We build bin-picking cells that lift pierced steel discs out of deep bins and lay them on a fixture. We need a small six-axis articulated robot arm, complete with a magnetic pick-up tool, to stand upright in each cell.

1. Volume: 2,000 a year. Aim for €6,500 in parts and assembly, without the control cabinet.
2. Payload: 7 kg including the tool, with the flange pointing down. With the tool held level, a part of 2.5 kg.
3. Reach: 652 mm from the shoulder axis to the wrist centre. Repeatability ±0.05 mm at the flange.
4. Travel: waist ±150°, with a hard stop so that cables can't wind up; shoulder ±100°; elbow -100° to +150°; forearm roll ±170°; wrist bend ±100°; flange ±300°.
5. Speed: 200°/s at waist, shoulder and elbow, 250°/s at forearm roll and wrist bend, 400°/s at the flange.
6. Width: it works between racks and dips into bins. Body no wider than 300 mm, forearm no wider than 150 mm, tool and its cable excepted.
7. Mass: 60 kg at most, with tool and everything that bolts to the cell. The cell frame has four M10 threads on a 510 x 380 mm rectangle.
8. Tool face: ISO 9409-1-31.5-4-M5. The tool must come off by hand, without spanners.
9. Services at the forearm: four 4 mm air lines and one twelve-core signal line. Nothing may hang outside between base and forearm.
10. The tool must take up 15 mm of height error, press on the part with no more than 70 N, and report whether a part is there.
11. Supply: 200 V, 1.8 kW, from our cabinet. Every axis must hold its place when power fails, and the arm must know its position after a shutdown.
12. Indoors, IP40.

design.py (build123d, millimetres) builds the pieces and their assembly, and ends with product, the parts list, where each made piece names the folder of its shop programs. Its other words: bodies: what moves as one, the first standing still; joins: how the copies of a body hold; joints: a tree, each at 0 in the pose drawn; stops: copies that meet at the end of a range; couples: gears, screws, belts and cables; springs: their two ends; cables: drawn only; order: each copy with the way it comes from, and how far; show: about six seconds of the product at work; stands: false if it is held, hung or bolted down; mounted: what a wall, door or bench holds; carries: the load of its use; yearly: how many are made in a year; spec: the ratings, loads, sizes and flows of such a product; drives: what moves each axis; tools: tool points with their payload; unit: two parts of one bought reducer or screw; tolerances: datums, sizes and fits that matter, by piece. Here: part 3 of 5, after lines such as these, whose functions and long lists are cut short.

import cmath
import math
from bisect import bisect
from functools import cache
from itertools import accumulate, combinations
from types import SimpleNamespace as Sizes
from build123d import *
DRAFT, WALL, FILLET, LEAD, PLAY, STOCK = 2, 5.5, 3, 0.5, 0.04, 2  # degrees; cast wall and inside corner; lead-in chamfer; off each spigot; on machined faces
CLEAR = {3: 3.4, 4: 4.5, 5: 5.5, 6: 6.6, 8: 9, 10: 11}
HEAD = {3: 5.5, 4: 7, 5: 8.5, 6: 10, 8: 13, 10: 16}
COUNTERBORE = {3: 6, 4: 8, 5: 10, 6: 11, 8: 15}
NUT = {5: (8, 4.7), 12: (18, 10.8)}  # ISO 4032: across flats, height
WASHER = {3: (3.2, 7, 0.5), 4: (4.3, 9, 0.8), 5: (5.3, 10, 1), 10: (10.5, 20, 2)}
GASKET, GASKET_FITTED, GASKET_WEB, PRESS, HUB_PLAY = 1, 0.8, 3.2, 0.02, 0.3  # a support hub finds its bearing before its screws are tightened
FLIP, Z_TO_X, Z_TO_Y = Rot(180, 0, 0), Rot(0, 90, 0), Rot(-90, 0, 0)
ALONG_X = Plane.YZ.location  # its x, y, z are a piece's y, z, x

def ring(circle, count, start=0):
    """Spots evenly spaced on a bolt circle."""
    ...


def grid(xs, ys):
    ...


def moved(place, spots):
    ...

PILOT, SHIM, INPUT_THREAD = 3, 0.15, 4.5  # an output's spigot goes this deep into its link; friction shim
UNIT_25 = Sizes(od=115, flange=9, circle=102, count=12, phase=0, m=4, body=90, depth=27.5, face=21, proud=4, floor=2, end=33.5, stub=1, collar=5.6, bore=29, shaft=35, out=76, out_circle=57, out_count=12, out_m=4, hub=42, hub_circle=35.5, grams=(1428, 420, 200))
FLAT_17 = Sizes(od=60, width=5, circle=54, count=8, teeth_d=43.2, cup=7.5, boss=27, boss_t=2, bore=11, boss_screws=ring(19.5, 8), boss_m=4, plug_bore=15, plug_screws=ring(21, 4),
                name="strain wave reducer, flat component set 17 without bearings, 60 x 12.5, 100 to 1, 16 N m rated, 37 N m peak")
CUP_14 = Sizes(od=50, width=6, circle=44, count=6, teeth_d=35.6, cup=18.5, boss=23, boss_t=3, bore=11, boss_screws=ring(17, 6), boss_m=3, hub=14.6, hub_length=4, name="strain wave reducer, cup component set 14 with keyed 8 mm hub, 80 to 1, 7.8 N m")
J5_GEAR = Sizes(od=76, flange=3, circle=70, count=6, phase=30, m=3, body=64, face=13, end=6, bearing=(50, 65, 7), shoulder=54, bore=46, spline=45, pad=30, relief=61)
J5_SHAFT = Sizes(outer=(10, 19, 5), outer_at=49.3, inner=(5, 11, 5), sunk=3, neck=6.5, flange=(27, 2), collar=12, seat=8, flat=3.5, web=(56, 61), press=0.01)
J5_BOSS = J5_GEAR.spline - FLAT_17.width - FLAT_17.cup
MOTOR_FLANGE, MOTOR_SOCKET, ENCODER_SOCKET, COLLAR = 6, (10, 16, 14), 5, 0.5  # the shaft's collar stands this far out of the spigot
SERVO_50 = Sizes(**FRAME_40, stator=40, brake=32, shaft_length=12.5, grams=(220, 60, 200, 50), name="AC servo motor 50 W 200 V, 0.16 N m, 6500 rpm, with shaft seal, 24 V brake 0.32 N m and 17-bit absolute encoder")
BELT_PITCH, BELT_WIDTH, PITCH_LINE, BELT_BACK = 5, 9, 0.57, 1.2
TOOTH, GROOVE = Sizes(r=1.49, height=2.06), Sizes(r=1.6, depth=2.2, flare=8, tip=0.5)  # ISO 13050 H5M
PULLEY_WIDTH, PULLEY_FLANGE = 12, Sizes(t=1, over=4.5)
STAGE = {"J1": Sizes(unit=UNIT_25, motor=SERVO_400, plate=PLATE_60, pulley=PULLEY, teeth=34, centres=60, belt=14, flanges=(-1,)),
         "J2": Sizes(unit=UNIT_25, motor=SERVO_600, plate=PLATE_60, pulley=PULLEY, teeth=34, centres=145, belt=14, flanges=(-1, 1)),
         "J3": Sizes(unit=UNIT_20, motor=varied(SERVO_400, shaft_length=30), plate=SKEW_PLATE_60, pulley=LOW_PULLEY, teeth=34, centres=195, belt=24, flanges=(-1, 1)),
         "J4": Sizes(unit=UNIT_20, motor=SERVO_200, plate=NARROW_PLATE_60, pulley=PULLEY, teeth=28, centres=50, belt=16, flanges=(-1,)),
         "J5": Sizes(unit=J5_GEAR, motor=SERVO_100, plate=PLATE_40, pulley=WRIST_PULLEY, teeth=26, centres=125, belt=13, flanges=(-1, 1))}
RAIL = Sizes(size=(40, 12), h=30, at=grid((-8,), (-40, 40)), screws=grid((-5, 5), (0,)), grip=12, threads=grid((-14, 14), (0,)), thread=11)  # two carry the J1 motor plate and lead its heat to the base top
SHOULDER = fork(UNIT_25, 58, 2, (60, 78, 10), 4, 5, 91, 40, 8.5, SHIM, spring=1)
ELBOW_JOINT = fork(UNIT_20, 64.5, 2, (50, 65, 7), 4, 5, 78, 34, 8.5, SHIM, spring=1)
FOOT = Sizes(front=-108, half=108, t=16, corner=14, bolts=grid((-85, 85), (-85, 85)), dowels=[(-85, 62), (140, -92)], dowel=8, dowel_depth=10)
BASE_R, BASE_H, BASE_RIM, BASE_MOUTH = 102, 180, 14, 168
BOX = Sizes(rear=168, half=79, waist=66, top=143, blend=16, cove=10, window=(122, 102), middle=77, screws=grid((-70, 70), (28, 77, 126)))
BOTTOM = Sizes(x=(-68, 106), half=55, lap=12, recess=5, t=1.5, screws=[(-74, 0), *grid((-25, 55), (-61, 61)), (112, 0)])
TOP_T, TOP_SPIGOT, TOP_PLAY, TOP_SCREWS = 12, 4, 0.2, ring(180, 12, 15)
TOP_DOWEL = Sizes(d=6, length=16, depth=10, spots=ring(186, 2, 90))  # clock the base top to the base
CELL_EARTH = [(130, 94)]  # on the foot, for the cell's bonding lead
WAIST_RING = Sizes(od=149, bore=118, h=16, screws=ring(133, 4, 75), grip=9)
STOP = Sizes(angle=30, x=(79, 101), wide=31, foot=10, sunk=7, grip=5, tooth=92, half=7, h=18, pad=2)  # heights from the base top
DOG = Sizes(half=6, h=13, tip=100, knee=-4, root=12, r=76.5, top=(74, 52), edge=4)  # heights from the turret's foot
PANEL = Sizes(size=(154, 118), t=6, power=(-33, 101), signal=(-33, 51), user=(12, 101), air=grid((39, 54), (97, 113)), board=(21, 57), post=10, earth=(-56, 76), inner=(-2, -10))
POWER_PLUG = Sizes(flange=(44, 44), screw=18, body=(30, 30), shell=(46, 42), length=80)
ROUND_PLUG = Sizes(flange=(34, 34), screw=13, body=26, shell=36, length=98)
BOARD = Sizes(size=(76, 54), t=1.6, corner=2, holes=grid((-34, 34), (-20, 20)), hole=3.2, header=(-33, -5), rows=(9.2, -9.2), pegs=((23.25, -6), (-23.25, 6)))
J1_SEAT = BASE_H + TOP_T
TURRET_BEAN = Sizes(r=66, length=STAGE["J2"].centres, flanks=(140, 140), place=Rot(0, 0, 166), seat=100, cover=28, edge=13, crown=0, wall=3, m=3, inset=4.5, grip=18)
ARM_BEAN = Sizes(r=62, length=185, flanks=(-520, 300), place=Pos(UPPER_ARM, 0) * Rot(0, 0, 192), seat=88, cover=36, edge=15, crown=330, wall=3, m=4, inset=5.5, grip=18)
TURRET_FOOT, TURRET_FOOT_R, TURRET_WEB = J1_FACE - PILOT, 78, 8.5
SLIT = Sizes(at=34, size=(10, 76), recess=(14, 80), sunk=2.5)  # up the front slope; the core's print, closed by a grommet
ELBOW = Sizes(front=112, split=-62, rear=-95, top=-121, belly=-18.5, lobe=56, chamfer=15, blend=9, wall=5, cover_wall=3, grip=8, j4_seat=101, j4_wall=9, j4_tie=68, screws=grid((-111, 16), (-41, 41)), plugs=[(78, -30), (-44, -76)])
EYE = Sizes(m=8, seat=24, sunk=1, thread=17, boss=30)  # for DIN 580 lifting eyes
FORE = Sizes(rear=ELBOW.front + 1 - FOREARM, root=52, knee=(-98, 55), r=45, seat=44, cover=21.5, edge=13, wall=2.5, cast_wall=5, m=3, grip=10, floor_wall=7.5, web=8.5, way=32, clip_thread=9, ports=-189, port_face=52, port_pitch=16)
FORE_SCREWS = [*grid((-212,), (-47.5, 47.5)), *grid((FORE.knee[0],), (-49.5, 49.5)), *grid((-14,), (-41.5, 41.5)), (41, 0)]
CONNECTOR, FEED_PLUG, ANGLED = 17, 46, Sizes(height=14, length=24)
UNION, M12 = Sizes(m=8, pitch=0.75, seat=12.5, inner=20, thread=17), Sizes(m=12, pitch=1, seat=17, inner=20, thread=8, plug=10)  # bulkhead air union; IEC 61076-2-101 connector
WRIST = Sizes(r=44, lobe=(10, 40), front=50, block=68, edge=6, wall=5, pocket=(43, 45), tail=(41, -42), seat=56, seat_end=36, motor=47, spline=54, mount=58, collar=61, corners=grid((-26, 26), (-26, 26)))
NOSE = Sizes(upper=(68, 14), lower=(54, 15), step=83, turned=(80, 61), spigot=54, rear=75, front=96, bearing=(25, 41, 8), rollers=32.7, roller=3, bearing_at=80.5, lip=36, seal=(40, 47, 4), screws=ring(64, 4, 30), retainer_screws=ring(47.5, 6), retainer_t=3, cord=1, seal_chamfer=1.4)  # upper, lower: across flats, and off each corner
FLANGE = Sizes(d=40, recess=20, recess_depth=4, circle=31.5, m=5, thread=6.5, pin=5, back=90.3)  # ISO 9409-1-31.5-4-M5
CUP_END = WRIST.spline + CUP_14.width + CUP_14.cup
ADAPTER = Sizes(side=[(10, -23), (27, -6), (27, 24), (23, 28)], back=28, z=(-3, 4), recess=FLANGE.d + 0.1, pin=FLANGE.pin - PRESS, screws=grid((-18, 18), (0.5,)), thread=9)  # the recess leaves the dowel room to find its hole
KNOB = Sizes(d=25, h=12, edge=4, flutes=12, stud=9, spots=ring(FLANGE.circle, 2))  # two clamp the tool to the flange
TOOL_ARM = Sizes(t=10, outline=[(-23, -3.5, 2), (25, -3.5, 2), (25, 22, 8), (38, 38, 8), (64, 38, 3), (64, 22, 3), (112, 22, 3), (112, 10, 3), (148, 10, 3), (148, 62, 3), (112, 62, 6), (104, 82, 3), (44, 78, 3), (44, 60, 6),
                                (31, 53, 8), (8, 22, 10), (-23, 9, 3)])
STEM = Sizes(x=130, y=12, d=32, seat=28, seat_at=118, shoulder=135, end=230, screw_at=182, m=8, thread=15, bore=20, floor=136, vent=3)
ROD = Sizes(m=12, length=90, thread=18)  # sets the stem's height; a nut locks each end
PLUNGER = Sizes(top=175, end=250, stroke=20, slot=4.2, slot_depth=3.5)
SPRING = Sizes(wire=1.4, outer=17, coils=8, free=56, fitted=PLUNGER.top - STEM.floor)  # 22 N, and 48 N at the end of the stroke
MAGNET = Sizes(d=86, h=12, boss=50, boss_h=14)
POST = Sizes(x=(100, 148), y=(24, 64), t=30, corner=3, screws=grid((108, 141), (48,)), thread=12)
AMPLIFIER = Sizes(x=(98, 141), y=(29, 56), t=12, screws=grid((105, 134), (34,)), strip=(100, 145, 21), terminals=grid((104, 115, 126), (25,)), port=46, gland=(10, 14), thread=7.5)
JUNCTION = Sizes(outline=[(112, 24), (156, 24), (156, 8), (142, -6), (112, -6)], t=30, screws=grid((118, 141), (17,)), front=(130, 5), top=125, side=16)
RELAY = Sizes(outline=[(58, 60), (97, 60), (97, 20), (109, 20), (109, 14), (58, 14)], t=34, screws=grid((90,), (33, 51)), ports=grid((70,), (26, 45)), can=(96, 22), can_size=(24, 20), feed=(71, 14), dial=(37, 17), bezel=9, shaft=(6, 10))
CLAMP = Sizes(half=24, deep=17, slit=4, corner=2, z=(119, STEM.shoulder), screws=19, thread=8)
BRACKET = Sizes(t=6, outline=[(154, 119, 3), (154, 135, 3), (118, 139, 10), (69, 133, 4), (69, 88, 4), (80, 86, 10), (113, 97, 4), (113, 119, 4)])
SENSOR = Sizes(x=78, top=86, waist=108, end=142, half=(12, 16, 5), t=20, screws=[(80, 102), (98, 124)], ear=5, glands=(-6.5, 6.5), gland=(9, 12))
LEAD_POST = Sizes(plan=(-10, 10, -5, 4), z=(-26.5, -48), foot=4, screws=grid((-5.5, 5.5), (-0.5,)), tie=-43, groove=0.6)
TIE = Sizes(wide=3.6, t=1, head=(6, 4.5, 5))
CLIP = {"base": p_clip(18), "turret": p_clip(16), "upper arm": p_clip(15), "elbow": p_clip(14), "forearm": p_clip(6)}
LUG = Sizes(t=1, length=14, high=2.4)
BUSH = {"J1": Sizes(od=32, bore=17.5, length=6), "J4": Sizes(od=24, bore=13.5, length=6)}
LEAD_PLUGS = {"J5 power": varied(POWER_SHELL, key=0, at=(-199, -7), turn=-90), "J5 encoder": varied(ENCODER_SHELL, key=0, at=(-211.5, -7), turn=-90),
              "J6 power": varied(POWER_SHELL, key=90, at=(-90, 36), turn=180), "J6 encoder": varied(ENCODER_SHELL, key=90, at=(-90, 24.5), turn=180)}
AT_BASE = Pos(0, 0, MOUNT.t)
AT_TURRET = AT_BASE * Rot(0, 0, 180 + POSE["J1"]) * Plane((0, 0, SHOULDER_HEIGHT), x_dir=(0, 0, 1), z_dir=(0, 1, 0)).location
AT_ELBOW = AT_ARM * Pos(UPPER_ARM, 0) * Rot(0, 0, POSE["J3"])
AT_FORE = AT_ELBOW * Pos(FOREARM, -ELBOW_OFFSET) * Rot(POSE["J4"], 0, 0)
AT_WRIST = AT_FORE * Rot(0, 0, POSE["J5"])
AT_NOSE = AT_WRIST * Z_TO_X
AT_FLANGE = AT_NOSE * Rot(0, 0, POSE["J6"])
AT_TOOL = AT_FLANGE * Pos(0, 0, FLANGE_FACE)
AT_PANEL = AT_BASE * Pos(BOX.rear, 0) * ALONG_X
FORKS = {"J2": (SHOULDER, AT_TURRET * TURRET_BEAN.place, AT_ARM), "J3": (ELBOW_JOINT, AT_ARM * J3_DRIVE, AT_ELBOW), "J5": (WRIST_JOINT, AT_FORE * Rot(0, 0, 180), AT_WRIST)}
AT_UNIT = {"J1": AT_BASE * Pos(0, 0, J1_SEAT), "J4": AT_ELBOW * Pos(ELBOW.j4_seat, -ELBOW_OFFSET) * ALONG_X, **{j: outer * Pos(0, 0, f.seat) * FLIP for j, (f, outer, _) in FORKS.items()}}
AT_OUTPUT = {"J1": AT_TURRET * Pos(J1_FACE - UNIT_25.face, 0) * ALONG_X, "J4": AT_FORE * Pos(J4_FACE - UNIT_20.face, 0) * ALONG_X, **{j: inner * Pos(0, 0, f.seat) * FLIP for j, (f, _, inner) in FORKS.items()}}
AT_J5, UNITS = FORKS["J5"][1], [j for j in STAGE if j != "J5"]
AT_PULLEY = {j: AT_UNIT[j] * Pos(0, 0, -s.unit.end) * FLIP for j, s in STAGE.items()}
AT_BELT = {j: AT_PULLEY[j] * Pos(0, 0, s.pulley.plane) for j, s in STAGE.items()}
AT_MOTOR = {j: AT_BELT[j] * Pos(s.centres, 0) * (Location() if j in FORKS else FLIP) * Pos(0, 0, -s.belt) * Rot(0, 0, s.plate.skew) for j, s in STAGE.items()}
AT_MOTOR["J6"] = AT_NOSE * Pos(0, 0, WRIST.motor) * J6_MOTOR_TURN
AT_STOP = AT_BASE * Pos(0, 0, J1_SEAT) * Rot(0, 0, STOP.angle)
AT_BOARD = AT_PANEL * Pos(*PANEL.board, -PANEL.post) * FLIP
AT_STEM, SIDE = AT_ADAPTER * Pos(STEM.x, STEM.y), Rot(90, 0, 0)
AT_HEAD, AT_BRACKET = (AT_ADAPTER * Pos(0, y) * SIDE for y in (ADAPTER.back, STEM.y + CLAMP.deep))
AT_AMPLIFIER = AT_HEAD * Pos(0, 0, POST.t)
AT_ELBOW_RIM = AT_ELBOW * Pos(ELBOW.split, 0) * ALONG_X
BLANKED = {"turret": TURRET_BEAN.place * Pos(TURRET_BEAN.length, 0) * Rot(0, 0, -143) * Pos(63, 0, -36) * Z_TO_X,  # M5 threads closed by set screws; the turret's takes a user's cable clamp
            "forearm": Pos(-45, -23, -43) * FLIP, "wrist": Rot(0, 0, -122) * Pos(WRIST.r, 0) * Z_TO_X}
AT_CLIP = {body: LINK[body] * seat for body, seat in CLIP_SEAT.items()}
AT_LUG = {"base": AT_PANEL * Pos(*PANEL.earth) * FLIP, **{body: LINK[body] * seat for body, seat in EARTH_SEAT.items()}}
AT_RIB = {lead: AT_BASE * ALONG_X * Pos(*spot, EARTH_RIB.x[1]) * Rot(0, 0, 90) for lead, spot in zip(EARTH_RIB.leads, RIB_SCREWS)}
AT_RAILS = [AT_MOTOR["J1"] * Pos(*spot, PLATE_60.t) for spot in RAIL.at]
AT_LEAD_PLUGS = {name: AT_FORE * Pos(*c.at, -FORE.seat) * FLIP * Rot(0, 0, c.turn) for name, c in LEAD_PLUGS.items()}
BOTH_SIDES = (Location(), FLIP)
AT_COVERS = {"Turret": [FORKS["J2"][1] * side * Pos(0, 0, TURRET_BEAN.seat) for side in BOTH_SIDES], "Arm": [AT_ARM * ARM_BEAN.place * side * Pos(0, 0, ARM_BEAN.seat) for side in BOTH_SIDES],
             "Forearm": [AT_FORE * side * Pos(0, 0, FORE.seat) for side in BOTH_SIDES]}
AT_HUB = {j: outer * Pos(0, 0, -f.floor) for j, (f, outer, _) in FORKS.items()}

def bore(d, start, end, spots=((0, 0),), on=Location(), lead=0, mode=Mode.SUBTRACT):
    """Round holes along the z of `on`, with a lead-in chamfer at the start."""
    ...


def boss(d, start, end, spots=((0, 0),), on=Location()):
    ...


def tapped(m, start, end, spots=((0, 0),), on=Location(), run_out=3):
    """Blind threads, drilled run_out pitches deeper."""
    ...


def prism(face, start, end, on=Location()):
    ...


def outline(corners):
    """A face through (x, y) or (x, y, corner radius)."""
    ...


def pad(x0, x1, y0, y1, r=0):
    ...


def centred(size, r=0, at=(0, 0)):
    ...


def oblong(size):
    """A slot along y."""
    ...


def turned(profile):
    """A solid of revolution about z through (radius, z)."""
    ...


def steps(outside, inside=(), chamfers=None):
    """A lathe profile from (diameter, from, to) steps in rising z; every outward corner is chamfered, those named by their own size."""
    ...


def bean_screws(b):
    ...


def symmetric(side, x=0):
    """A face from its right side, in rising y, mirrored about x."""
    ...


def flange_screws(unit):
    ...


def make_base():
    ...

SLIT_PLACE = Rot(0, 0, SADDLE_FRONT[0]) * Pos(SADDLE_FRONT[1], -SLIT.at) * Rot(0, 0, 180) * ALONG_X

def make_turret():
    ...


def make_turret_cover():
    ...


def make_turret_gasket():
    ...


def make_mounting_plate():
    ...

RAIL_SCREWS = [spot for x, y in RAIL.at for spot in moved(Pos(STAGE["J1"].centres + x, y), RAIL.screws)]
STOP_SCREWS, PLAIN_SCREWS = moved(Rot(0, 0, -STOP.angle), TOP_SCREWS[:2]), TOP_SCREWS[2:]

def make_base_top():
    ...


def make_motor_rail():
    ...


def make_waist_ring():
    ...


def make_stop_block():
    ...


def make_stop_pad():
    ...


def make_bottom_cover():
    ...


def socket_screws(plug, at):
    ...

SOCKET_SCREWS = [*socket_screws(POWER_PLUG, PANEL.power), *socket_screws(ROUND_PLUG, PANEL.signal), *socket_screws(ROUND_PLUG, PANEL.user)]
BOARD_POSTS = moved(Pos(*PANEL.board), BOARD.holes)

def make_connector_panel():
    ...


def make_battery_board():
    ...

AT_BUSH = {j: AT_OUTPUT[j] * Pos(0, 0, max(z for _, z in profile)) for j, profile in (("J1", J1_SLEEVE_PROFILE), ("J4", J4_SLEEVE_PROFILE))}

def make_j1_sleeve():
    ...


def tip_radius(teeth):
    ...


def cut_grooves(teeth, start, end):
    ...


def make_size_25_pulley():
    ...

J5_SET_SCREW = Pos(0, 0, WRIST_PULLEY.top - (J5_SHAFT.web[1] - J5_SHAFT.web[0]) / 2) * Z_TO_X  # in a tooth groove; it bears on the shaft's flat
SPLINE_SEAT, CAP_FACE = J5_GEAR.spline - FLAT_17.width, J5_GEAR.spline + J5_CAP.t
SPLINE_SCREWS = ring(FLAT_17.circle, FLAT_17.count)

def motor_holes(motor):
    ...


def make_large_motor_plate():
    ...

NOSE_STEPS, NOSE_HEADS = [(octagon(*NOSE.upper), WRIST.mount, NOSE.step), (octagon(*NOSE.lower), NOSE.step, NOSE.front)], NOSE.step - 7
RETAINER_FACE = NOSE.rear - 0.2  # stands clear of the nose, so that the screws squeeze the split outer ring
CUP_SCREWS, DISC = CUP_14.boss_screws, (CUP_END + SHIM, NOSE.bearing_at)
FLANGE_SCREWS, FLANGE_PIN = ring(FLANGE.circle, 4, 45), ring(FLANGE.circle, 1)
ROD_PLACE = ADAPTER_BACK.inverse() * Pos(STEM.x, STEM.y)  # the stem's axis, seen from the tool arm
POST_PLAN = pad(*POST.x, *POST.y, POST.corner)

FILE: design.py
def make_tool_post():
    with BuildPart() as post:
        add(prism(POST_PLAN, 0, POST.t))
        tapped(5, 0, POST.thread, POST.screws)
        tapped(ROD.m, POST.y[1], POST.y[1] - ROD.thread - 1, on=ROD_PLACE)
        tapped(3, POST.t, POST.t - AMPLIFIER.thread, AMPLIFIER.screws)
    return post.part


STEM_PROFILE = steps([(STEM.seat - PLAY, STEM.seat_at, STEM.shoulder), (STEM.d, STEM.shoulder, STEM.end)])


def make_stem():
    with BuildPart() as stem:
        add(turned(STEM_PROFILE))
        bore(ROD.m, STEM.seat_at, STEM.floor)
        bore(STEM.bore, STEM.end, STEM.floor, lead=LEAD)
        bore(STEM.vent, STEM.d / 2, 0, [(0, -STEM.floor - 2 * STEM.vent)], Z_TO_Y)
        bore(10, -STEM.d / 2, 1 - STEM.d / 2, [(0, -STEM.screw_at)], Z_TO_Y)
        bore(4, -STEM.d / 2, 0, [(0, -STEM.screw_at)], Z_TO_Y)
    return stem.part


PLUNGER_PROFILE = steps([(STEM.bore - 0.08, PLUNGER.top, PLUNGER.end)])
PLUNGER_SLOT = SlotOverall(PLUNGER.stroke + 4.5, PLUNGER.slot, rotation=90, mode=Mode.PRIVATE).face().moved(Pos(0, -STEM.screw_at - (PLUNGER.stroke + 0.5) / 2))


def make_stem_plunger():
    with BuildPart() as plunger:
        add(turned(PLUNGER_PROFILE))
        tapped(STEM.m, PLUNGER.end, PLUNGER.end - STEM.thread)
        add(prism(PLUNGER_SLOT, -STEM.bore / 2, PLUNGER.slot_depth - STEM.bore / 2, Z_TO_Y), mode=Mode.SUBTRACT)
    return plunger.part


def make_stem_spring():
    return tube(SPRING.outer, SPRING.outer - 2 * SPRING.wire, 0, SPRING.fitted)


CLAMP_MIDDLE = sum(CLAMP.z) / 2
CLAMP_SCREWS = grid((-CLAMP.screws, CLAMP.screws), (CLAMP_MIDDLE,))
BRACKET_SCREWS = moved(Pos(STEM.x, 0), CLAMP_SCREWS)
CLAMP_PLAN = centred((2 * CLAMP.half, 2 * CLAMP.deep), CLAMP.corner)


def make_stem_clamp():
    """A slit collar; a screw from the front draws it onto the stem, and two from behind hold the bracket."""
    c, (solid_side, slit_side) = CLAMP, CLAMP_SCREWS
    with BuildPart() as collar:
        add(prism(CLAMP_PLAN, *c.z))
        bore(STEM.seat, *c.z, lead=LEAD)
        add(prism(pad(0, c.half, -c.slit / 2, c.slit / 2), *c.z), mode=Mode.SUBTRACT)
        bore(CLEAR[4], c.deep, 0, [slit_side], SIDE)
        bore(4, -c.deep, 0, [slit_side], SIDE)
        tapped(4, -c.deep, c.thread - c.deep, [solid_side], SIDE)
    return collar.part


def make_sensor_bracket():
    with BuildPart() as bracket:
        add(prism(outline(BRACKET.outline), -BRACKET.t, 0))
        bore(CLEAR[4], -BRACKET.t, 0, BRACKET_SCREWS)
        bore(4, -BRACKET.t, 0, SENSOR.screws)
    return bracket.part


# ---- Bought units
def reducer_housing(u):
    top, sunk = u.face - u.proud, u.collar + 0.4 - u.end
    way_in = [(u.hub + 0.9, -u.depth, sunk), (u.shaft + 0.9, sunk, u.floor)] if sunk > 0 else [(u.shaft + 0.9, -u.depth, u.floor)]
    with BuildPart() as case:
        add(turned(steps([(u.body - 0.02, -u.depth, 0), (u.od, 0, u.flange), (u.body - 0.02, u.flange, top)], [*way_in, (u.out + 0.9, u.floor, top)])))
        bore(u.m + 0.5, 0, u.flange, ring(u.circle, u.count))
        add(tube(u.body + 2, u.body - 0.8, -0.8 * u.depth, 0.5 - 0.8 * u.depth), mode=Mode.SUBTRACT)  # the input cover's joint and sunk screws
        bore(0.07 * u.body, -u.depth, 2 - u.depth, ring(0.86 * u.body, 6, 30))
    return case.part


def reducer_output(u):
    with BuildPart() as output:
        add(turned(steps([(u.out - 0.02, u.floor + 0.3, u.face)], [(u.shaft + 0.9, u.floor + 0.3, u.face)])))
        bore(u.shaft + 5, u.face, u.face - 1)  # seat of the shaft's seal
        bore(u.out_m, u.face, u.face - 1.5 * u.out_m, ring(u.out_circle, u.out_count))
    return output.part


def reducer_input(u):
    with BuildPart() as shaft:
        add(turned(steps([(u.hub - 0.02, -u.end, u.collar - u.end), (u.shaft, u.collar - u.end, u.face + u.stub)], [(u.bore, -u.end, u.face + u.stub)])))
        bore(3, -u.end, INPUT_THREAD - u.end, ring(u.hub_circle, 6))
    return shaft.part


def friction_shim(u):
    with BuildPart() as foil:
        add(tube(u.out - 1, u.shaft + 9, u.face, u.face + SHIM))
        bore(CLEAR[u.out_m], u.face, u.face + SHIM, ring(u.out_circle, u.out_count))
    return foil.part


def boss_shim(c):
    with BuildPart() as foil:
        add(tube(c.boss, c.bore + 0.3, 0, SHIM))
        bore(CLEAR[c.boss_m], 0, SHIM, c.boss_screws)
    return foil.part


def motor_block(m, start, end):
    """A length of the motor's square body, fluted at the corners for its screws."""
    with BuildPart() as block:
        add(prism(centred((m.square, m.square)), start, end))
        bore(m.corner, start, end, mode=Mode.INTERSECT)
        bore(HEAD[m.m] + 2.8, start - 1, min(end, -MOTOR_FLANGE), ring(m.circle, 4, 45))
        bore(m.shaft + 2.6, start, end)
    return block.part


def motor_stator(m):
    tall, wide, long = MOTOR_SOCKET
    with BuildPart() as case:
        add(motor_block(m, -m.stator, 0))
        add(turned(steps([(m.spigot - 0.02, -1, m.spigot_h)], [(m.shaft + 2.6, -1, m.spigot_h)])))
        bore(m.rotor + 1, 8 - m.stator, -12)
        bore(CLEAR[m.m], -MOTOR_FLANGE, 0, motor_holes(m))
        add(prism(pad(m.square / 2 - 1, m.square / 2 + tall, -wide / 2, wide / 2, 1), -m.stator, long - m.stator))
    return case.part


def motor_rotor(m):
    tail, collar = -m.stator - m.brake - 4, m.spigot_h + COLLAR
    with BuildPart() as rotor:
        add(turned(steps([(m.shaft + 2, tail, 9 - m.stator), (m.rotor, 9 - m.stator, -13), (m.shaft + 2, -13, collar), (m.shaft - 0.01, collar, m.shaft_length)])))
        add(prism(pad(0, m.shaft / 2 + 0.4 * m.key, -m.key / 2, m.key / 2), m.shaft_length - 9, m.shaft_length - 1))
        if m is SERVO_50:
            bore(3, m.shaft_length, m.shaft_length - 8)
    return rotor.part


def motor_brake(m):
    return motor_block(m, -m.stator - m.brake, -m.stator)


def motor_encoder(m):
    face = -m.stator - m.brake
    with BuildPart() as cap:
        boss(m.encoder_d, face - m.encoder, face)
        fillet(cap.edges().sort_by(Axis.Z)[0], 3)
        bore(m.shaft + 2.6, face, face - 5)
        add(prism(pad(m.encoder_d / 2 - 2, m.encoder_d / 2 + ENCODER_SOCKET, -5, 5, 1), face - 2, face - 11))
    return cap.part


def cut_keyway(m, start, end):
    bore(m.shaft, start, end)
    add(prism(pad(0, m.shaft / 2 + 0.4 * m.key + 0.2, -m.key / 2, m.key / 2), start, end), mode=Mode.SUBTRACT)


def motor_pulley(stage):
    """Its hub stops on the shaft's collar."""
    r, half, collar = tip_radius(stage.teeth), PULLEY_WIDTH / 2, stage.motor.spigot_h + COLLAR - stage.belt
    with BuildPart() as pulley:
        boss(2 * r, -half, half)
        cut_grooves(stage.teeth, -half, half)
        for side in stage.flanges:
            boss(2 * r + PULLEY_FLANGE.over, side * half, side * (half - PULLEY_FLANGE.t))
        boss(stage.motor.shaft + 10, collar, -half)
        cut_keyway(stage.motor, collar, half)
        bore(4, 0, -r, on=ALONG_X)
    return pulley.part


def timing_belt(stage):
    r, c = stage.teeth * BELT_PITCH / (2 * math.pi), stage.centres
    loop, long = 2 * (c + math.pi * r), 2 * TOOTH.r + 0.7

    def tooth_place(s):
        half_turns, s = divmod(s, loop / 2)
        return Pos(c / 2, 0) * Rot(0, 0, 180 * half_turns) * Pos(min(s, c) - c / 2, 0) * Rot(0, 0, 90 - math.degrees(max(s - c, 0) / r)) * Pos(r - PITCH_LINE - TOOTH.height + long / 2, 0)

    with BuildPart() as belt:
        with BuildSketch():
            with Locations((c / 2, 0)):
                SlotCenterToCenter(c, 2 * (r + BELT_BACK))
                SlotCenterToCenter(c, 2 * (r - PITCH_LINE + 0.04), mode=Mode.SUBTRACT)
            with Locations(*[tooth_place((k + stage.teeth / 4 % 1) * BELT_PITCH) for k in range(round(loop / BELT_PITCH))]):
                SlotOverall(long, 2 * TOOTH.r)
        extrude(amount=BELT_WIDTH / 2, both=True)
    return belt.part


def ball_row(size, play=0):
    d, od, width = size
    return Solid.make_torus((d + od) / 4, (od - d) / 8 + play, Plane.XY.offset(width / 2))


def bearing_inner(size):
    d, od, width = size
    with BuildPart() as race:
        add(turned(steps([(0.6 * d + 0.4 * od, 0, width)], [(d, 0, width)])))
        add(ball_row(size))
    return race.part


def bearing_outer(size):
    """With its shields."""
    d, od, width = size
    lip, rim = 0.6 * d + 0.4 * od + 0.2, 0.36 * d + 0.64 * od
    with BuildPart() as race:
        add(turned(steps([(od, 0, width)], [(rim, 0, 0.5), (lip, 0.5, width - 0.5), (rim, width - 0.5, width)])))
        add(ball_row(size, 0.04), mode=Mode.SUBTRACT)
    return race.part


def make_roller_outer_ring():
    (_, od, width), p, h = NOSE.bearing, NOSE.rollers / 2 + 0.25, NOSE.roller * 0.707
    middle, r, seam = width / 2, od / 2, 0.02 * width
    return turned([(p, 0), (r - 0.4, 0), (r, 0.4), (r, middle - seam), (r - 0.4, middle - seam), (r - 0.4, middle + seam), (r, middle + seam), (r, width - 0.4), (r - 0.4, width), (p, width), (p, middle + h), (p + h, middle), (p, middle - h)])


def make_roller_inner_ring():
    (d, _, width), p, h = NOSE.bearing, NOSE.rollers / 2, NOSE.roller * 0.707
    middle, r = width / 2, d / 2
    return turned([(r, 0.4), (r + 0.4, 0), (p - 0.25, 0), (p - 0.25, middle - h), (p, middle - h), (p + h, middle), (p, middle + h), (p - 0.25, middle + h), (p - 0.25, width), (r + 0.4, width), (r, width - 0.4)])


def tube(od, bore_d, start, end):
    with BuildPart() as piece:
        boss(od, start, end)
        bore(bore_d, start, end)
    return piece.part


def wave_washer(f):
    return tube(f.bearing[1] - 0.5, f.bearing[1] - 5.5, f.bearing[2], f.bearing[2] + f.spring)


def circular_spline(c):
    with BuildPart() as spline:
        add(turned(steps([(c.od - 0.02, 0, c.width)], [(c.teeth_d + 0.1, 0, c.width)])))
        bore(CLEAR[3], 0, c.width, ring(c.circle, c.count))
    return spline.part


def flexspline(c):
    r, end = c.teeth_d / 2 - 0.15, c.width + c.cup
    with BuildPart() as cup:
        add(turned([(r - 0.6, 0), (r, 0), (r, end - 2), (r - 1.6, end - 0.4), (c.boss / 2, end - 0.4), (c.boss / 2, end), (c.bore / 2, end), (c.bore / 2, end - c.boss_t), (c.boss / 2, end - c.boss_t), (c.boss / 2, end - 1), (r - 1.9, end - 1), (r - 0.6, end - 2.3)]))
        bore(CLEAR[c.boss_m], end - c.boss_t, end, c.boss_screws)
    return cup.part


def make_flat_wave_generator():
    c = FLAT_17
    with BuildPart() as plug:
        add(turned(steps([(c.teeth_d - 1.8, 0, c.width)], [(c.plug_bore, 0, c.width)])))
        add(tube(c.teeth_d - 4.5, c.teeth_d - 8.5, c.width - 1, c.width), mode=Mode.SUBTRACT)
        bore(3, 0, c.width, c.plug_screws)
    return plug.part


def make_wave_generator():
    c = CUP_14
    with BuildPart() as plug:
        add(turned(steps([(c.hub, -c.hub_length, 0.3), (c.teeth_d - 1.8, 0.3, c.width)])))
        add(tube(c.teeth_d - 4.5, c.teeth_d - 8.5, c.width - 1, c.width), mode=Mode.SUBTRACT)
        cut_keyway(SERVO_50, -c.hub_length, c.width)
    return plug.part


def make_lip_seal():
    d, od, width = NOSE.seal
    return turned([(od / 2, 0), (od / 2, width), (d / 2 + 0.8, width), (d / 2 - 0.1, 1), (d / 2 + 0.6, 0.5), (d / 2 + 1.4, width - 1), (od / 2 - 1, width - 1), (od / 2 - 1, 0)])


def make_nose_o_ring():
    """At its free section; the mount squeezes it into the nose's chamfer."""
    return Solid.make_torus((NOSE.spigot + NOSE.cord) / 2, NOSE.cord / 2)


def make_saddle_plug():
    """Lies sunk in the slit; its barb springs out behind the cast wall."""
    barb = -WALL - 0.3
    with BuildPart() as plug:
        add(prism(oblong([side - 1 for side in SLIT.recess]), -SLIT.sunk, 1.5 - SLIT.sunk))
        add(prism(oblong(SLIT.size), barb, -SLIT.sunk))
        with BuildSketch(Plane.XY.offset(barb)):
            add(oblong([side + 1.4 for side in SLIT.size]))
        extrude(amount=-2.5, taper=30)
    return plug.part


def harness_clip(body):
    c = CLIP[body]
    across = Pos(0, 0, c.high) * Z_TO_Y
    with BuildPart() as clip:
        boss(2 * c.high, -c.wide / 2, c.wide / 2, on=across)
        for side in (1, -1):  # the liner's lips grip the band's edges
            boss(2 * (c.high + c.lip), side * (c.band / 2 - 2), side * c.wide / 2, on=across)
        split(bisect_by=Plane.XY)
        add(prism(pad(0, c.end, -c.band / 2, c.band / 2, 2), 0, c.legs))
        bore(c.d, -c.wide, c.wide, on=across)
        bore(5.3, 0, c.legs, [(c.eye, 0)])
    return clip.part


def cable_bush(bush):
    with BuildPart() as grip:
        add(turned(steps([(bush.od, -bush.length, 0)], [(bush.bore, -bush.length, 0)])))
        add(prism(pad(0, bush.od, -0.15, 0.15), -bush.length, 0), mode=Mode.SUBTRACT)
    return grip.part


def lead_connector(c):
    length, wide, high = c.block
    axis = Pos(length / 2, 0, high / 2) * Z_TO_X
    with BuildPart() as pair:
        add(prism(centred((length, wide), 1), 0, high))
        boss(c.plug, 0, c.length, on=axis)
        add(prism(pad(-c.plug / 2 - 0.6, 0, -0.7, 0.7), 0, c.length / 2, axis * Rot(0, 0, c.key)))
        bore(CLEAR[3], 0, high)
    return pair.part


def make_lead_tie():
    """Closed round the post and both lines, with its tail cut off."""
    p, (wide, thick, high) = LEAD_POST, TIE.head
    x0, x1, y0, y1 = p.plan
    inside = outline([(x0 + p.groove, y0 + p.groove, 4), (x1 - p.groove, y0 + p.groove, 4), (x1 - p.groove, y1 + 3.5, 3), (0, y1 + 3.5, 3), (x0 + p.groove, y1 + 0.5, 4)])
    with BuildPart() as tie:
        add(prism(Face(inside.outer_wire().offset_2d(TIE.t)), p.tie, p.tie - TIE.wide))
        add(prism(pad(-wide / 2, wide / 2, y0 - thick, y0 - 0.1), p.tie + (high - TIE.wide) / 2, p.tie - (high + TIE.wide) / 2))
        add(prism(inside, *p.z), mode=Mode.SUBTRACT)
    return tie.part


def plug_section(plug, grow=0):
    return centred([side + grow for side in plug.body], 4) if plug is POWER_PLUG else Face(Wire.make_circle((plug.body + grow) / 2))


def panel_socket(plug):
    with BuildPart() as socket:
        add(prism(centred(plug.flange, 3), 0, 4))
        add(prism(plug_section(plug), PANEL.inner[0] - PANEL.t, 20))
        add(prism(plug_section(plug, -5), PANEL.inner[0] - PANEL.t, 0), mode=Mode.SUBTRACT)
        bore(CLEAR[3], 0, 4, socket_screws(plug, (0, 0)))
    return socket.part


def harness_plug(plug):
    """Ends the harness behind the panel; unplugged, it passes through the J1 belt."""
    with BuildPart() as inner:
        add(prism(plug_section(plug), *PANEL.inner))
        add(prism(plug_section(plug, -5), PANEL.inner[0], PANEL.t))
    return inner.part


def make_power_plug():
    p = POWER_PLUG
    with BuildPart() as hood:
        add(prism(centred(p.shell, 7), 9, p.length - 18))
        fillet(hood.faces().sort_by(Axis.Z)[-1].edges(), 6)
        add(prism(centred([side + 2 for side in p.shell], 8), 22, 30))
        add(turned(steps([(28, p.length - 19, p.length - 8), (23, p.length - 8, p.length)])))
        add(prism(centred(p.body, 4), 9, 20), mode=Mode.SUBTRACT)
    return hood.part


def make_round_plug():
    p = ROUND_PLUG
    with BuildPart() as plug:
        add(turned(steps([(p.shell, 9, 30), (p.shell - 5, 30, 62), (p.shell - 2, 62, 76), (22, 76, p.length)], [(p.body, 9, 20), (0, 20, p.length)])))
        add(prism(centred((32, 9), 2), p.length - 14, p.length - 4))
    return plug.part


def make_earth_terminal():
    with BuildPart() as lug:
        boss(8, 0, LUG.t)
        add(prism(pad(0, 9, -2, 2), 0, LUG.t))
        boss(4.6, 8, LUG.length, [(0, LUG.high)], ALONG_X)
        bore(4.3, 0, LUG.t)
    return lug.part


def make_air_union():
    """Takes a 4 mm tube at each end."""
    u = UNION
    with BuildPart() as union:
        add(turned(steps([(6.5, -u.inner, -u.thread), (u.m, -u.thread, 0), (7.5, 0, 6)])))
        add(prism(Face(Wire.make_polygon(ring(11.5, 6))), 0, 3))
        bore(2.5, 6, -u.inner)
        bore(4.1, 6, -6)
        bore(4.1, -u.inner, 12 - u.inner)
    return union.part


def make_round_connector():
    return turned(steps([(M12.m, -M12.thread, 0), (15, 0, 9), (12, 9, 13), (9, 13, CONNECTOR)]))


def make_angled_connector():
    with BuildPart() as plug:
        add(turned(steps([(M12.m, -M12.thread, 0), (15, 0, 8), (12, 8, ANGLED.height + 6.5)])))
        add(turned(steps([(11, 0, 16), (8, 16, ANGLED.length)])).moved(Pos(0, 0, ANGLED.height) * Z_TO_X))
    return plug.part


def make_user_line_plug():
    """Ends the user line behind the forearm's connector."""
    return turned(steps([(M12.plug, -M12.inner, -M12.thread)]))


def make_clamp_knob():
    k = KNOB
    with BuildPart() as knob:
        boss(k.d, 0, k.h)
        fillet(knob.edges().sort_by(Axis.Z)[-1], k.edge)
        bore(4, 0, k.h, ring(k.d + 2.4, k.flutes))
        boss(FLANGE.m, -k.stud, 0)
    return knob.part


def port_on(x, y, angle, z):
    """A port in the side of one of the head's units."""
    return Pos(x, y, z) * Rot(0, 0, angle) * Z_TO_X


JUNCTION_PORTS = {"front": Pos(*JUNCTION.front, JUNCTION.t), "side": port_on(JUNCTION.outline[1][0], JUNCTION.side, 0, JUNCTION.t / 2) * Rot(0, 0, 90), "top": port_on(JUNCTION.top, JUNCTION.outline[-1][1], -90, JUNCTION.t / 2),
                  "slope": port_on(*tuple((Vector(JUNCTION.outline[2]) + Vector(JUNCTION.outline[3])) / 2)[:2], -45, JUNCTION.t / 2)}
RELAY_PORTS = [Pos(*spot, RELAY.t) * Rot(0, 0, turn) for spot, turn in zip(RELAY.ports, (-90, 90))]
RELAY_FEED, RELAY_CAN = (port_on(x, RELAY.outline[-1][1], -90, z) for x, z in (RELAY.feed, RELAY.can))
RELAY_DIAL = port_on(RELAY.outline[0][0], RELAY.dial[0], 180, RELAY.dial[1])
AMPLIFIER_PORT = port_on(AMPLIFIER.x[1], AMPLIFIER.port, 0, AMPLIFIER.t / 2)
SENSOR_GLANDS = [port_on(SENSOR.x + x, SENSOR.top, -90, SENSOR.t / 2) for x in SENSOR.glands]


def head_unit(unit, ports):
    with BuildPart() as box:
        add(prism(outline([(*corner, 2) for corner in unit.outline]), 0, unit.t))
        chamfer(box.faces().sort_by(Axis.Z)[-1].edges(), 1)
        for port in ports:
            bore(M12.m, 0, -M12.thread - 0.5, on=port)
        bore(CLEAR[4], 0, unit.t, unit.screws)
    return box.part


def make_magnet_driver():
    """The can on top holds the capacitor for the pulse that lets the part drop."""
    (d, h), (shaft, reach) = RELAY.can_size, RELAY.shaft
    with BuildPart() as driver:
        add(head_unit(RELAY, [*RELAY_PORTS, RELAY_FEED]))
        add(turned(steps([(d, -1, h)], chamfers={(d / 2, h): 3})).moved(RELAY_CAN))
        add(turned(steps([(RELAY.t - 2, -1, RELAY.bezel), (shaft + PRESS, RELAY.bezel, RELAY.bezel + reach)])).moved(RELAY_DIAL))
    return driver.part


def make_driver_dial():
    """Sets the holding force."""
    shaft, reach = RELAY.shaft
    with BuildPart() as dial:
        add(turned(steps([(20, 0, 15), (15, 15, 22)])))
        bore(3, 0, 15, ring(21.6, 10))
        bore(shaft, 0, reach + 1)
    return dial.part


def make_feed_plug():
    return turned(steps([(M12.m, -M12.thread, 0), (21, 0, 12), (24, 12, 30), (15, 30, 38), (9, 38, FEED_PLUG)], chamfers={(12, 30): 3}))


def make_port_cap():
    with BuildPart() as cap:
        add(turned(steps([(M12.m, -M12.thread, 0), (11, 0, 13)])))
        add(prism(Face(Wire.make_polygon(ring(16, 6))), 0, 6))
    return cap.part


def cable_gland(d, length):
    with BuildPart() as gland:
        add(turned(steps([(d - 2, 0, length)])))
        add(prism(Face(Wire.make_polygon(ring(d * 1.15, 6))), 0, length / 2))
    return gland.part


def make_sensor_amplifier():
    a = AMPLIFIER
    with BuildPart() as box:
        add(prism(pad(*a.x, *a.y, 2), 0, a.t))
        chamfer(box.faces().sort_by(Axis.Z)[-1].edges(), 1)
        bore(CLEAR[3], 0, a.t, a.screws)
        bore(COUNTERBORE[3], a.t, a.t - 4, a.screws)
    return box.part


def make_terminal_strip():
    a = AMPLIFIER
    with BuildPart() as strip:
        add(prism(pad(*a.strip, a.y[0]), 0, a.t - 4))
    return strip.part


def make_terminal_screw():
    with BuildPart() as head:
        add(turned(steps([(6, 0, 2.2)])))
        add(prism(centred((6, 0.8)), 1.2, 2.2), mode=Mode.SUBTRACT)
    return head.part


def make_part_sensor():
    """Looks down past the magnet, through the lens at its tip."""
    s, (top, waist, tip) = SENSOR, SENSOR.half
    with BuildPart() as sensor:
        add(prism(symmetric([(top, s.top, 3), (waist, s.waist, 14), (tip, s.end, 4)], s.x), 0, s.t))
        chamfer(sensor.faces().sort_by(Axis.Z)[-1].edges(), 2.5)
        add(prism(pad(s.x, s.screws[1][0] + 6, s.screws[1][1] - 6, s.screws[1][1] + 6, 5), 0, s.ear))
        bore(CLEAR[4], 0, s.t, s.screws)
    return sensor.part


def make_magnet():
    m = MAGNET
    with BuildPart() as magnet:
        add(turned(steps([(m.boss, 0, m.boss_h), (m.d, m.boss_h, m.boss_h + m.h)])))
        add(tube(m.d - 12, m.d - 44, m.boss_h + m.h - 0.6, m.boss_h + m.h), mode=Mode.SUBTRACT)
        bore(STEM.m, 0, STEM.thread)
    return magnet.part


# ---- Standard parts
SEMS, LOW_HEAD = "socket cap screw with captive washer,", "socket screw with extra low head 13 x 1.5,"

@cache
def standard(name):
    """A screw, nut, washer, dowel or standoff by its catalogue name; a screw's shank points to -z."""
    kind, size = name.rsplit(" ", 1)
    m, length = ([int(n) for n in size.lstrip("M").split("x")] + [0])[:2]
    tip = [(0, -length), (0.39 * m, -length), (m / 2, 0.12 * m - length), (m / 2, 0)]
    key = {3: 2.5, 4: 3, 5: 4, 6: 5, 8: 6, 10: 8, 12: 10}[m]
    with BuildPart() as part:
        if kind == "ISO7089":
            add(tube(WASHER[m][1], WASHER[m][0], 0, WASHER[m][2]))
        elif kind == "DIN137":
            add(tube(WASHER[m][1], WASHER[m][0], 0, 0.5))
        elif kind == "ISO4032":
            add(prism(Face(Wire.make_polygon(ring(1.15 * NUT[m][0], 6))), 0, NUT[m][1]))
            bore(m, 0, NUT[m][1])
        elif kind == SEMS:
            boss(WASHER[m][1], 0, WASHER[m][2])
            add(standard(f"ISO4762 {size}").moved(Pos(0, 0, WASHER[m][2])))
        elif kind == "ROD":
            add(turned([*tip[:3], (m / 2, -0.12 * m), (0.39 * m, 0), (0, 0)]))
        elif kind == "ISO2338":
            add(turned([(0, 0), (0.4 * m, 0), (m / 2, m / 10), (m / 2, length - m / 10), (0.4 * m, length), (0, length)]))
        elif kind.startswith("hexagon standoff"):
            add(prism(Face(Wire.make_polygon(ring(HEAD[m] * 1.15, 6))), 0, length))
            boss(m, 0, -2 * m)
            bore(m, length, length - min(3 * m, length - 2))
        else:
            top, key, head = {"ISO4762": (m, key, [(HEAD[m] / 2, 0), (HEAD[m] / 2, 0.9 * m), (0.45 * HEAD[m], m)]),
                              "ISO7380": (0.55 * m, 0.62 * m, [(0.95 * m if m < 8 else 7, 0), (0.86 * m, 0.22 * m), (0.39 * m, 0.55 * m)]), "ISO4026": (0, m / 2, []),
                              LOW_HEAD: (1.5, m / 2, [(6.5, 0), (6.5, 1.1), (6.1, 1.5)])}[kind]
            add(turned([*tip, *head, (0, top)]))
            add(prism(Face(Wire.make_polygon(ring(key * 1.15, 6))), top - 0.45 * m, top), mode=Mode.SUBTRACT)
    return part.part


# ---- Where the standard parts sit: name -> (body, catalogue name, places). Cap screws are class 12.9; all threads get medium thread lock but the earth's, the knobs' and those under the ABS covers.
FASTENERS = {}
CARRIER = {"J1": "base", "J2": "turret", "J3": "upper arm", "J4": "elbow", "J5": "forearm", "J6": "wrist"}
CARRIED = {"J1": "turret", "J2": "upper arm", "J3": "elbow", "J4": "forearm", "J5": "wrist", "J6": "flange"}


def fasten(name, body, size, frame, spots=((0, 0),), z=0, turn=Location()):
    FASTENERS.setdefault(name, (body, size, []))[2].extend(frame * Pos(x, y, z) * turn for x, y in spots)


def fitted(name):
    _, size, places = FASTENERS[name]
    return [place * standard(size) for place in places]


fasten("Foot dowel", "base", "ISO2338 8x20", AT_BASE, FOOT.dowels, -12)
fasten("Foot washer", "base", "ISO7089 M10", AT_BASE, FOOT.bolts, FOOT.t - 1)
fasten("Foot bolt", "base", "ISO4762 M10x35", AT_BASE, FOOT.bolts, FOOT.t - 1 + WASHER[10][2])
fasten("Base top screw", "base", "ISO4762 M5x16", AT_BASE, PLAIN_SCREWS, J1_SEAT - 6)
fasten("Register dowel", "base", f"ISO2338 {TOP_DOWEL.d}x{TOP_DOWEL.length}", AT_BASE, TOP_DOWEL.spots, BASE_H - TOP_DOWEL.depth)
fasten("Stop block screw", "base", "ISO4762 M5x20", AT_STOP, STOP_SCREWS, STOP.grip - STOP.sunk)
fasten("J1 rail screw", "base", "ISO4762 M4x20", AT_BASE, RAIL_SCREWS, BASE_H - TOP_SPIGOT - RAIL.grip, FLIP)
fasten("Base clip screw", "base", "ISO7380 M5x10", AT_CLIP["base"], [(CLIP["base"].eye, 0)], -BOTTOM.t, FLIP)
fasten("Base clip nut", "base", "ISO4032 M5", AT_CLIP["base"], [(CLIP["base"].eye, 0)], CLIP["base"].legs)
fasten("Bottom cover screw", "base", "ISO7380 M4x10", AT_BASE, BOTTOM.screws, BOTTOM.recess - BOTTOM.t, FLIP)
fasten("Panel screw", "base", "ISO7380 M4x12", AT_PANEL, BOX.screws, PANEL.t)
fasten("Socket screw", "base", "ISO4762 M3x10", AT_PANEL, SOCKET_SCREWS, PANEL.t + 4)
fasten("Board standoff", "base", f"hexagon standoff, male-female, M3x{PANEL.post}", AT_PANEL, BOARD_POSTS, 0, FLIP)
fasten("Board screw", "base", "ISO4762 M3x8", AT_BOARD, BOARD.holes, BOARD.t)
for label, places in (("Panel", [AT_LUG["base"]]), ("Base", AT_RIB.values())):
    for place in places:
        fasten(f"{label} earth lock washer", "base", "DIN137 M4", place, z=LUG.t)
        fasten(f"{label} earth screw", "base", "ISO4762 M4x8", place, z=LUG.t + 0.5)
fasten("Cell earth lock washer", "base", "DIN137 M5", AT_BASE, CELL_EARTH, FOOT.t - 1)
fasten("Cell earth screw", "base", "ISO7380 M5x8", AT_BASE, CELL_EARTH, FOOT.t - 0.5)
fasten("Waist ring screw", "turret", "ISO4762 M4x16", AT_TURRET * ALONG_X, WAIST_RING.screws, TURRET_FOOT - WAIST_RING.grip, FLIP)
for joint, flange_screw, web in (("J1", "ISO4762 M4x16", TURRET_WEB), ("J2", "ISO4762 M4x16", SHOULDER.web), ("J3", "ISO4762 M3x14", ELBOW_JOINT.web), ("J4", "ISO4762 M3x16", FORE.web), ("J5", "ISO7380 M3x8", 0)):
    stage, carrier, forked = STAGE[joint], CARRIER[joint], joint in FORKS
    unit, motor, plate = stage.unit, stage.motor, stage.plate
    fasten(f"{joint} flange screw", carrier, flange_screw, AT_UNIT[joint], flange_screws(unit), *((0, FLIP) if forked else (unit.flange,)))
    if joint in UNITS:
        fasten(f"{joint} output screw", CARRIED[joint], f"ISO4762 M{unit.out_m}x14", AT_OUTPUT[joint], ring(unit.out_circle, unit.out_count), unit.face + web)
        fasten(f"{joint} pulley screw", f"{joint} input", stage.pulley.screw, AT_PULLEY[joint], ring(unit.hub_circle, 6), stage.pulley.web)
    fasten(f"{joint} motor screw", carrier, "ISO4762 M5x12" if motor.m == 5 else "ISO4762 M4x10", AT_MOTOR[joint], motor_holes(motor), -MOTOR_FLANGE, FLIP)
    fasten(f"{joint} set screw", f"{joint} rotor", "ISO4026 M4x8", AT_MOTOR[joint] * Pos(0, 0, stage.belt) * Rot(0, -90, 0), z=motor.shaft / 2 + 8)
    fasten(f"{joint} plate screw", carrier, f"{SEMS} M{plate.m}x{plate.screw}", AT_MOTOR[joint], plate.slots, *((plate.t,) if forked else (0, FLIP)))
    if forked:
        f = FORKS[joint][0]
        fasten(f"{joint} hub screw", carrier, f"ISO4762 M{f.hub_m}x{ {'J2': 12, 'J3': 10, 'J5': 8}[joint]}", AT_HUB[joint], ring(f.hub_circle, 6, 30), -f.hub_t, FLIP)
fasten("J5 output screw", "wrist", "ISO4762 M4x10", AT_WRIST, FLAT_17.boss_screws, J5_BOSS + FLAT_17.boss_t)
fasten("J5 spline screw", "forearm", "ISO7380 M3x12", AT_J5, SPLINE_SCREWS, CAP_FACE)
fasten("J5 shaft screw", "J5 input", "ISO7380 M3x6", AT_J5, FLAT_17.plug_screws, J5_GEAR.spline + J5_SHAFT.flange[1])
fasten("J5 pulley screw", "J5 input", "ISO4026 M3x8", AT_PULLEY["J5"] * J5_SET_SCREW, z=J5_SHAFT.flat + 8)
fasten("Lead post screw", "wrist", "ISO4762 M3x8", AT_WRIST, LEAD_POST.screws, LEAD_POST.z[0] - LEAD_POST.foot, FLIP)
for side, label in enumerate(("near", "far")):
    fasten(f"Turret {label} cover screw", "turret", "ISO4762 M3x25", AT_COVERS["Turret"][side], bean_screws(TURRET_BEAN), TURRET_BEAN.grip)
    fasten(f"Arm {label} cover screw", "upper arm", "ISO4762 M4x25", AT_COVERS["Arm"][side], bean_screws(ARM_BEAN), ARM_BEAN.grip)
    fasten(f"Forearm {label} cover screw", "forearm", "ISO4762 M3x16", AT_COVERS["Forearm"][side], FORE_SCREWS, FORE.grip)
    fasten(f"Elbow {label} blanking screw", "elbow", f"{LOW_HEAD} M8x10", AT_ELBOW, ELBOW.plugs, 0, BOTH_SIDES[side] * Pos(0, 0, ELBOW_JOINT.half - EYE.sunk))
fasten("Elbow cover screw", "elbow", "ISO4762 M4x16", AT_ELBOW_RIM, ELBOW.screws, -ELBOW.grip, FLIP)
for body, frame in (("turret", AT_TURRET), ("forearm", AT_FORE), ("wrist", AT_WRIST)):
    fasten(f"{body.title()} blanking screw", body, "ISO4026 M5x6", frame * BLANKED[body], z=-0.5)
LABEL = {"turret": "Turret", "upper arm": "Arm", "elbow": "Elbow", "forearm": "Forearm"}
for body, label in LABEL.items():
    short = 2 * (body == "forearm")
    fasten(f"{label} clip screw", body, f"ISO4762 M5x{10 - short}", AT_CLIP[body], [(CLIP[body].eye, 0)], CLIP[body].legs)
    fasten(f"{label} earth lock washer", body, "DIN137 M4", AT_LUG[body], z=LUG.t)
    fasten(f"{label} earth screw", body, "ISO4762 M4x8", AT_LUG[body], z=LUG.t + 0.5)
for name, place in AT_LEAD_PLUGS.items():
    fasten("Lead connector screw", "forearm", "ISO4762 M3x14", place, z=LEAD_PLUGS[name].block[2])
fasten("J6 motor screw", "wrist", "ISO4762 M4x12", AT_MOTOR["J6"], motor_holes(SERVO_50), -MOTOR_FLANGE, FLIP)
fasten("J6 spline screw", "wrist", "ISO4762 M3x12", AT_NOSE, ring(CUP_14.circle, CUP_14.count), WRIST.spline + CUP_14.width)
fasten("J6 shaft screw", "J6 rotor", "ISO4762 M3x8", AT_NOSE, z=WRIST.spline + CUP_14.width + 0.8)
fasten("J6 mount screw", "wrist", "ISO4762 M4x12", AT_NOSE, WRIST.corners, WRIST.mount - 4.5)
fasten("J6 nose screw", "wrist", "ISO4762 M3x25", AT_NOSE, NOSE.screws, NOSE_HEADS)
fasten("Retainer screw", "wrist", "ISO4762 M3x8", AT_NOSE, NOSE.retainer_screws, RETAINER_FACE - NOSE.retainer_t, FLIP)
fasten("Flexspline screw", "flange", "ISO4762 M3x12", AT_FLANGE, CUP_SCREWS, CUP_END - CUP_14.boss_t, FLIP)
fasten("Flange dowel", "flange", "ISO2338 5x8", AT_TOOL, FLANGE_PIN, -4)
fasten("Tool arm screw", "flange", "ISO4762 M4x18", AT_HEAD, ADAPTER.screws, -TOOL_ARM.t, FLIP)
fasten("Tool post screw", "flange", "ISO4762 M5x20", AT_HEAD, POST.screws, -TOOL_ARM.t, FLIP)
fasten("Junction screw", "flange", "ISO4762 M4x40", AT_HEAD, JUNCTION.screws, JUNCTION.t)
fasten("Driver screw", "flange", "ISO4762 M4x45", AT_HEAD, RELAY.screws, RELAY.t)
fasten("Amplifier screw", "flange", "ISO4762 M3x14", AT_AMPLIFIER, AMPLIFIER.screws, AMPLIFIER.t - 4)
fasten("Post stud", "flange", f"ROD M{ROD.m}x{ROD.length}", AT_STEM, z=STEM.seat_at + ROD.thread)
fasten("Post nut", "flange", f"ISO4032 M{ROD.m}", AT_STEM, z=POST.y[1])
fasten("Stem nut", "flange", f"ISO4032 M{ROD.m}", AT_STEM, z=STEM.seat_at - NUT[ROD.m][1])
fasten("Magnet stud", "magnet", "ROD M8x25", AT_STEM, z=PLUNGER.end + 12.5)
fasten("Stem screw", "flange", "ISO7380 M4x8", AT_STEM * Z_TO_Y, [(0, -STEM.screw_at)], 1 - STEM.d / 2, FLIP)
fasten("Clamp screw", "flange", "ISO4762 M4x25", AT_BRACKET, BRACKET_SCREWS[1:], 2 * CLAMP.deep)
fasten("Bracket screw", "flange", "ISO4762 M4x12", AT_BRACKET, BRACKET_SCREWS, -BRACKET.t, FLIP)
fasten("Sensor screw", "flange", "ISO4762 M4x25", AT_BRACKET, SENSOR.screws[:1], SENSOR.t)
fasten("Sensor ear screw", "flange", "ISO4762 M4x12", AT_BRACKET, SENSOR.screws[1:], SENSOR.ear)

if __name__ == "__main__":
    assembly = Compound(children=[
        AT_BASE * make_mounting_plate(),  # Mounting plate-1
        AT_BASE * make_base(),  # Base-1
        AT_BASE * make_base_top(),  # Base top-1
        AT_STOP * make_stop_block(),  # Stop block-1
        *[AT_STOP * Pos(0, side * STOP.half, STOP.h - DOG.h / 2) * Rot(-90 * side, 0, 0) * make_stop_pad() for side in (1, -1)],  # Stop pad
        AT_BASE * Pos(0, 0, BOTTOM.recess - BOTTOM.t) * make_bottom_cover(),  # Bottom cover-1
        AT_PANEL * make_connector_panel(),  # Connector panel-1
        AT_BOARD * make_battery_board(),  # Battery board-1
        *[at * make_earth_terminal() for at in (*AT_LUG.values(), *AT_RIB.values())],  # Earth terminal
        AT_PANEL * Pos(*PANEL.power, PANEL.t) * panel_socket(POWER_PLUG),  # Power socket-1
        AT_PANEL * Pos(*PANEL.power, PANEL.t) * make_power_plug(),  # Power plug-1
        AT_PANEL * Pos(*PANEL.power) * harness_plug(POWER_PLUG),  # Power harness plug-1
        AT_PANEL * Pos(*PANEL.signal, PANEL.t) * panel_socket(ROUND_PLUG),  # Encoder socket-1
        AT_PANEL * Pos(*PANEL.signal, PANEL.t) * make_round_plug(),  # Encoder plug-1
        AT_PANEL * Pos(*PANEL.signal) * harness_plug(ROUND_PLUG),  # Encoder harness plug-1
        AT_PANEL * Pos(*PANEL.user, PANEL.t) * panel_socket(ROUND_PLUG),  # User socket-1
        AT_PANEL * Pos(*PANEL.user, PANEL.t) * make_round_plug(),  # User plug-1
        AT_PANEL * Pos(*PANEL.user) * harness_plug(ROUND_PLUG),  # User harness plug-1
        *[AT_PANEL * Pos(*spot, PANEL.t) * make_air_union() for spot in PANEL.air],  # Air inlet
        *fitted("Foot dowel"),  # Foot dowel
        *fitted("Foot washer"),  # Foot washer
        *fitted("Foot bolt"),  # Foot bolt
        *fitted("Base top screw"),  # Base top screw
        *fitted("Stop block screw"),  # Stop block screw
        *fitted("Bottom cover screw"),  # Bottom cover screw
        *fitted("Panel screw"),  # Panel screw
        *fitted("Socket screw"),  # Socket screw
        *fitted("Board standoff"),  # Board standoff
        *fitted("Board screw"),  # Board screw
        *fitted("Register dowel"),  # Register dowel
        *fitted("Panel earth lock washer"),  # Panel earth lock washer
        *fitted("Panel earth screw"),  # Panel earth screw
        *fitted("Base earth lock washer"),  # Base earth lock washer
        *fitted("Base earth screw"),  # Base earth screw
        *fitted("Cell earth lock washer"),  # Cell earth lock washer
        *fitted("Cell earth screw"),  # Cell earth screw
        AT_UNIT["J1"] * reducer_housing(UNIT_25),  # J1 reducer housing-1
        AT_OUTPUT["J1"] * reducer_output(UNIT_25),  # J1 reducer output-1
        AT_UNIT["J1"] * reducer_input(UNIT_25),  # J1 reducer input-1
        AT_MOTOR["J1"] * motor_stator(STAGE["J1"].motor),  # J1 motor stator-1
        AT_MOTOR["J1"] * motor_rotor(STAGE["J1"].motor),  # J1 motor rotor-1
        AT_MOTOR["J1"] * motor_brake(STAGE["J1"].motor),  # J1 motor brake-1
        AT_MOTOR["J1"] * motor_encoder(STAGE["J1"].motor),  # J1 motor encoder-1
        AT_MOTOR["J1"] * make_large_motor_plate(),  # Large motor plate-1
        AT_PULLEY["J1"] * make_size_25_pulley(),  # Size 25 pulley-1
        AT_MOTOR["J1"] * Pos(0, 0, STAGE["J1"].belt) * motor_pulley(STAGE["J1"]),  # J1 motor pulley-1
        AT_BELT["J1"] * timing_belt(STAGE["J1"]),  # J1 belt-1
        *fitted("J1 flange screw"),  # J1 flange screw
        *fitted("J1 output screw"),  # J1 output screw
        *fitted("J1 pulley screw"),  # J1 pulley screw
        *fitted("J1 motor screw"),  # J1 motor screw
        *fitted("J1 set screw"),  # J1 set screw
        *fitted("J1 plate screw"),  # J1 plate screw
        *[at * make_motor_rail() for at in AT_RAILS],  # J1 motor rail
        *fitted("J1 rail screw"),  # J1 rail screw
        AT_TURRET * make_turret(),  # Turret-1
        AT_TURRET * Pos(TURRET_FOOT, 0) * ALONG_X * make_waist_ring(),  # Waist ring-1
        AT_OUTPUT["J1"] * make_j1_sleeve(),  # J1 cable sleeve-1
        AT_BUSH["J1"] * cable_bush(BUSH["J1"]),  # J1 cable bush-1
        AT_TURRET * SLIT_PLACE * make_saddle_plug(),  # Saddle plug-1
        *[at * make_turret_gasket() for at in AT_COVERS["Turret"]],  # Turret gasket
        *[at * make_turret_cover() for at in AT_COVERS["Turret"]],  # Turret cover
        *fitted("Turret blanking screw"),  # Turret blanking screw
        *fitted("Waist ring screw"),  # Waist ring screw
        *fitted("Turret near cover screw"),  # Turret near cover screw
        *fitted("Turret far cover screw"),  # Turret far cover screw
        AT_UNIT["J2"] * reducer_housing(UNIT_25),  # J2 reducer housing-1
        AT_OUTPUT["J2"] * reducer_output(UNIT_25),  # J2 reducer output-1
        AT_UNIT["J2"] * reducer_input(UNIT_25),  # J2 reducer input-1
        AT_MOTOR["J2"] * motor_stator(STAGE["J2"].motor),  # J2 motor stator-1
        AT_MOTOR["J2"] * motor_rotor(STAGE["J2"].motor),  # J2 motor rotor-1
        AT_MOTOR["J2"] * motor_brake(STAGE["J2"].motor),  # J2 motor brake-1
        AT_MOTOR["J2"] * motor_encoder(STAGE["J2"].motor),  # J2 motor encoder-1
        AT_MOTOR["J2"] * make_large_motor_plate(),  # Large motor plate-2
        AT_PULLEY["J2"] * make_size_25_pulley(),  # Size 25 pulley-2
        AT_MOTOR["J2"] * Pos(0, 0, STAGE["J2"].belt) * motor_pulley(STAGE["J2"]),  # J2 motor pulley-1
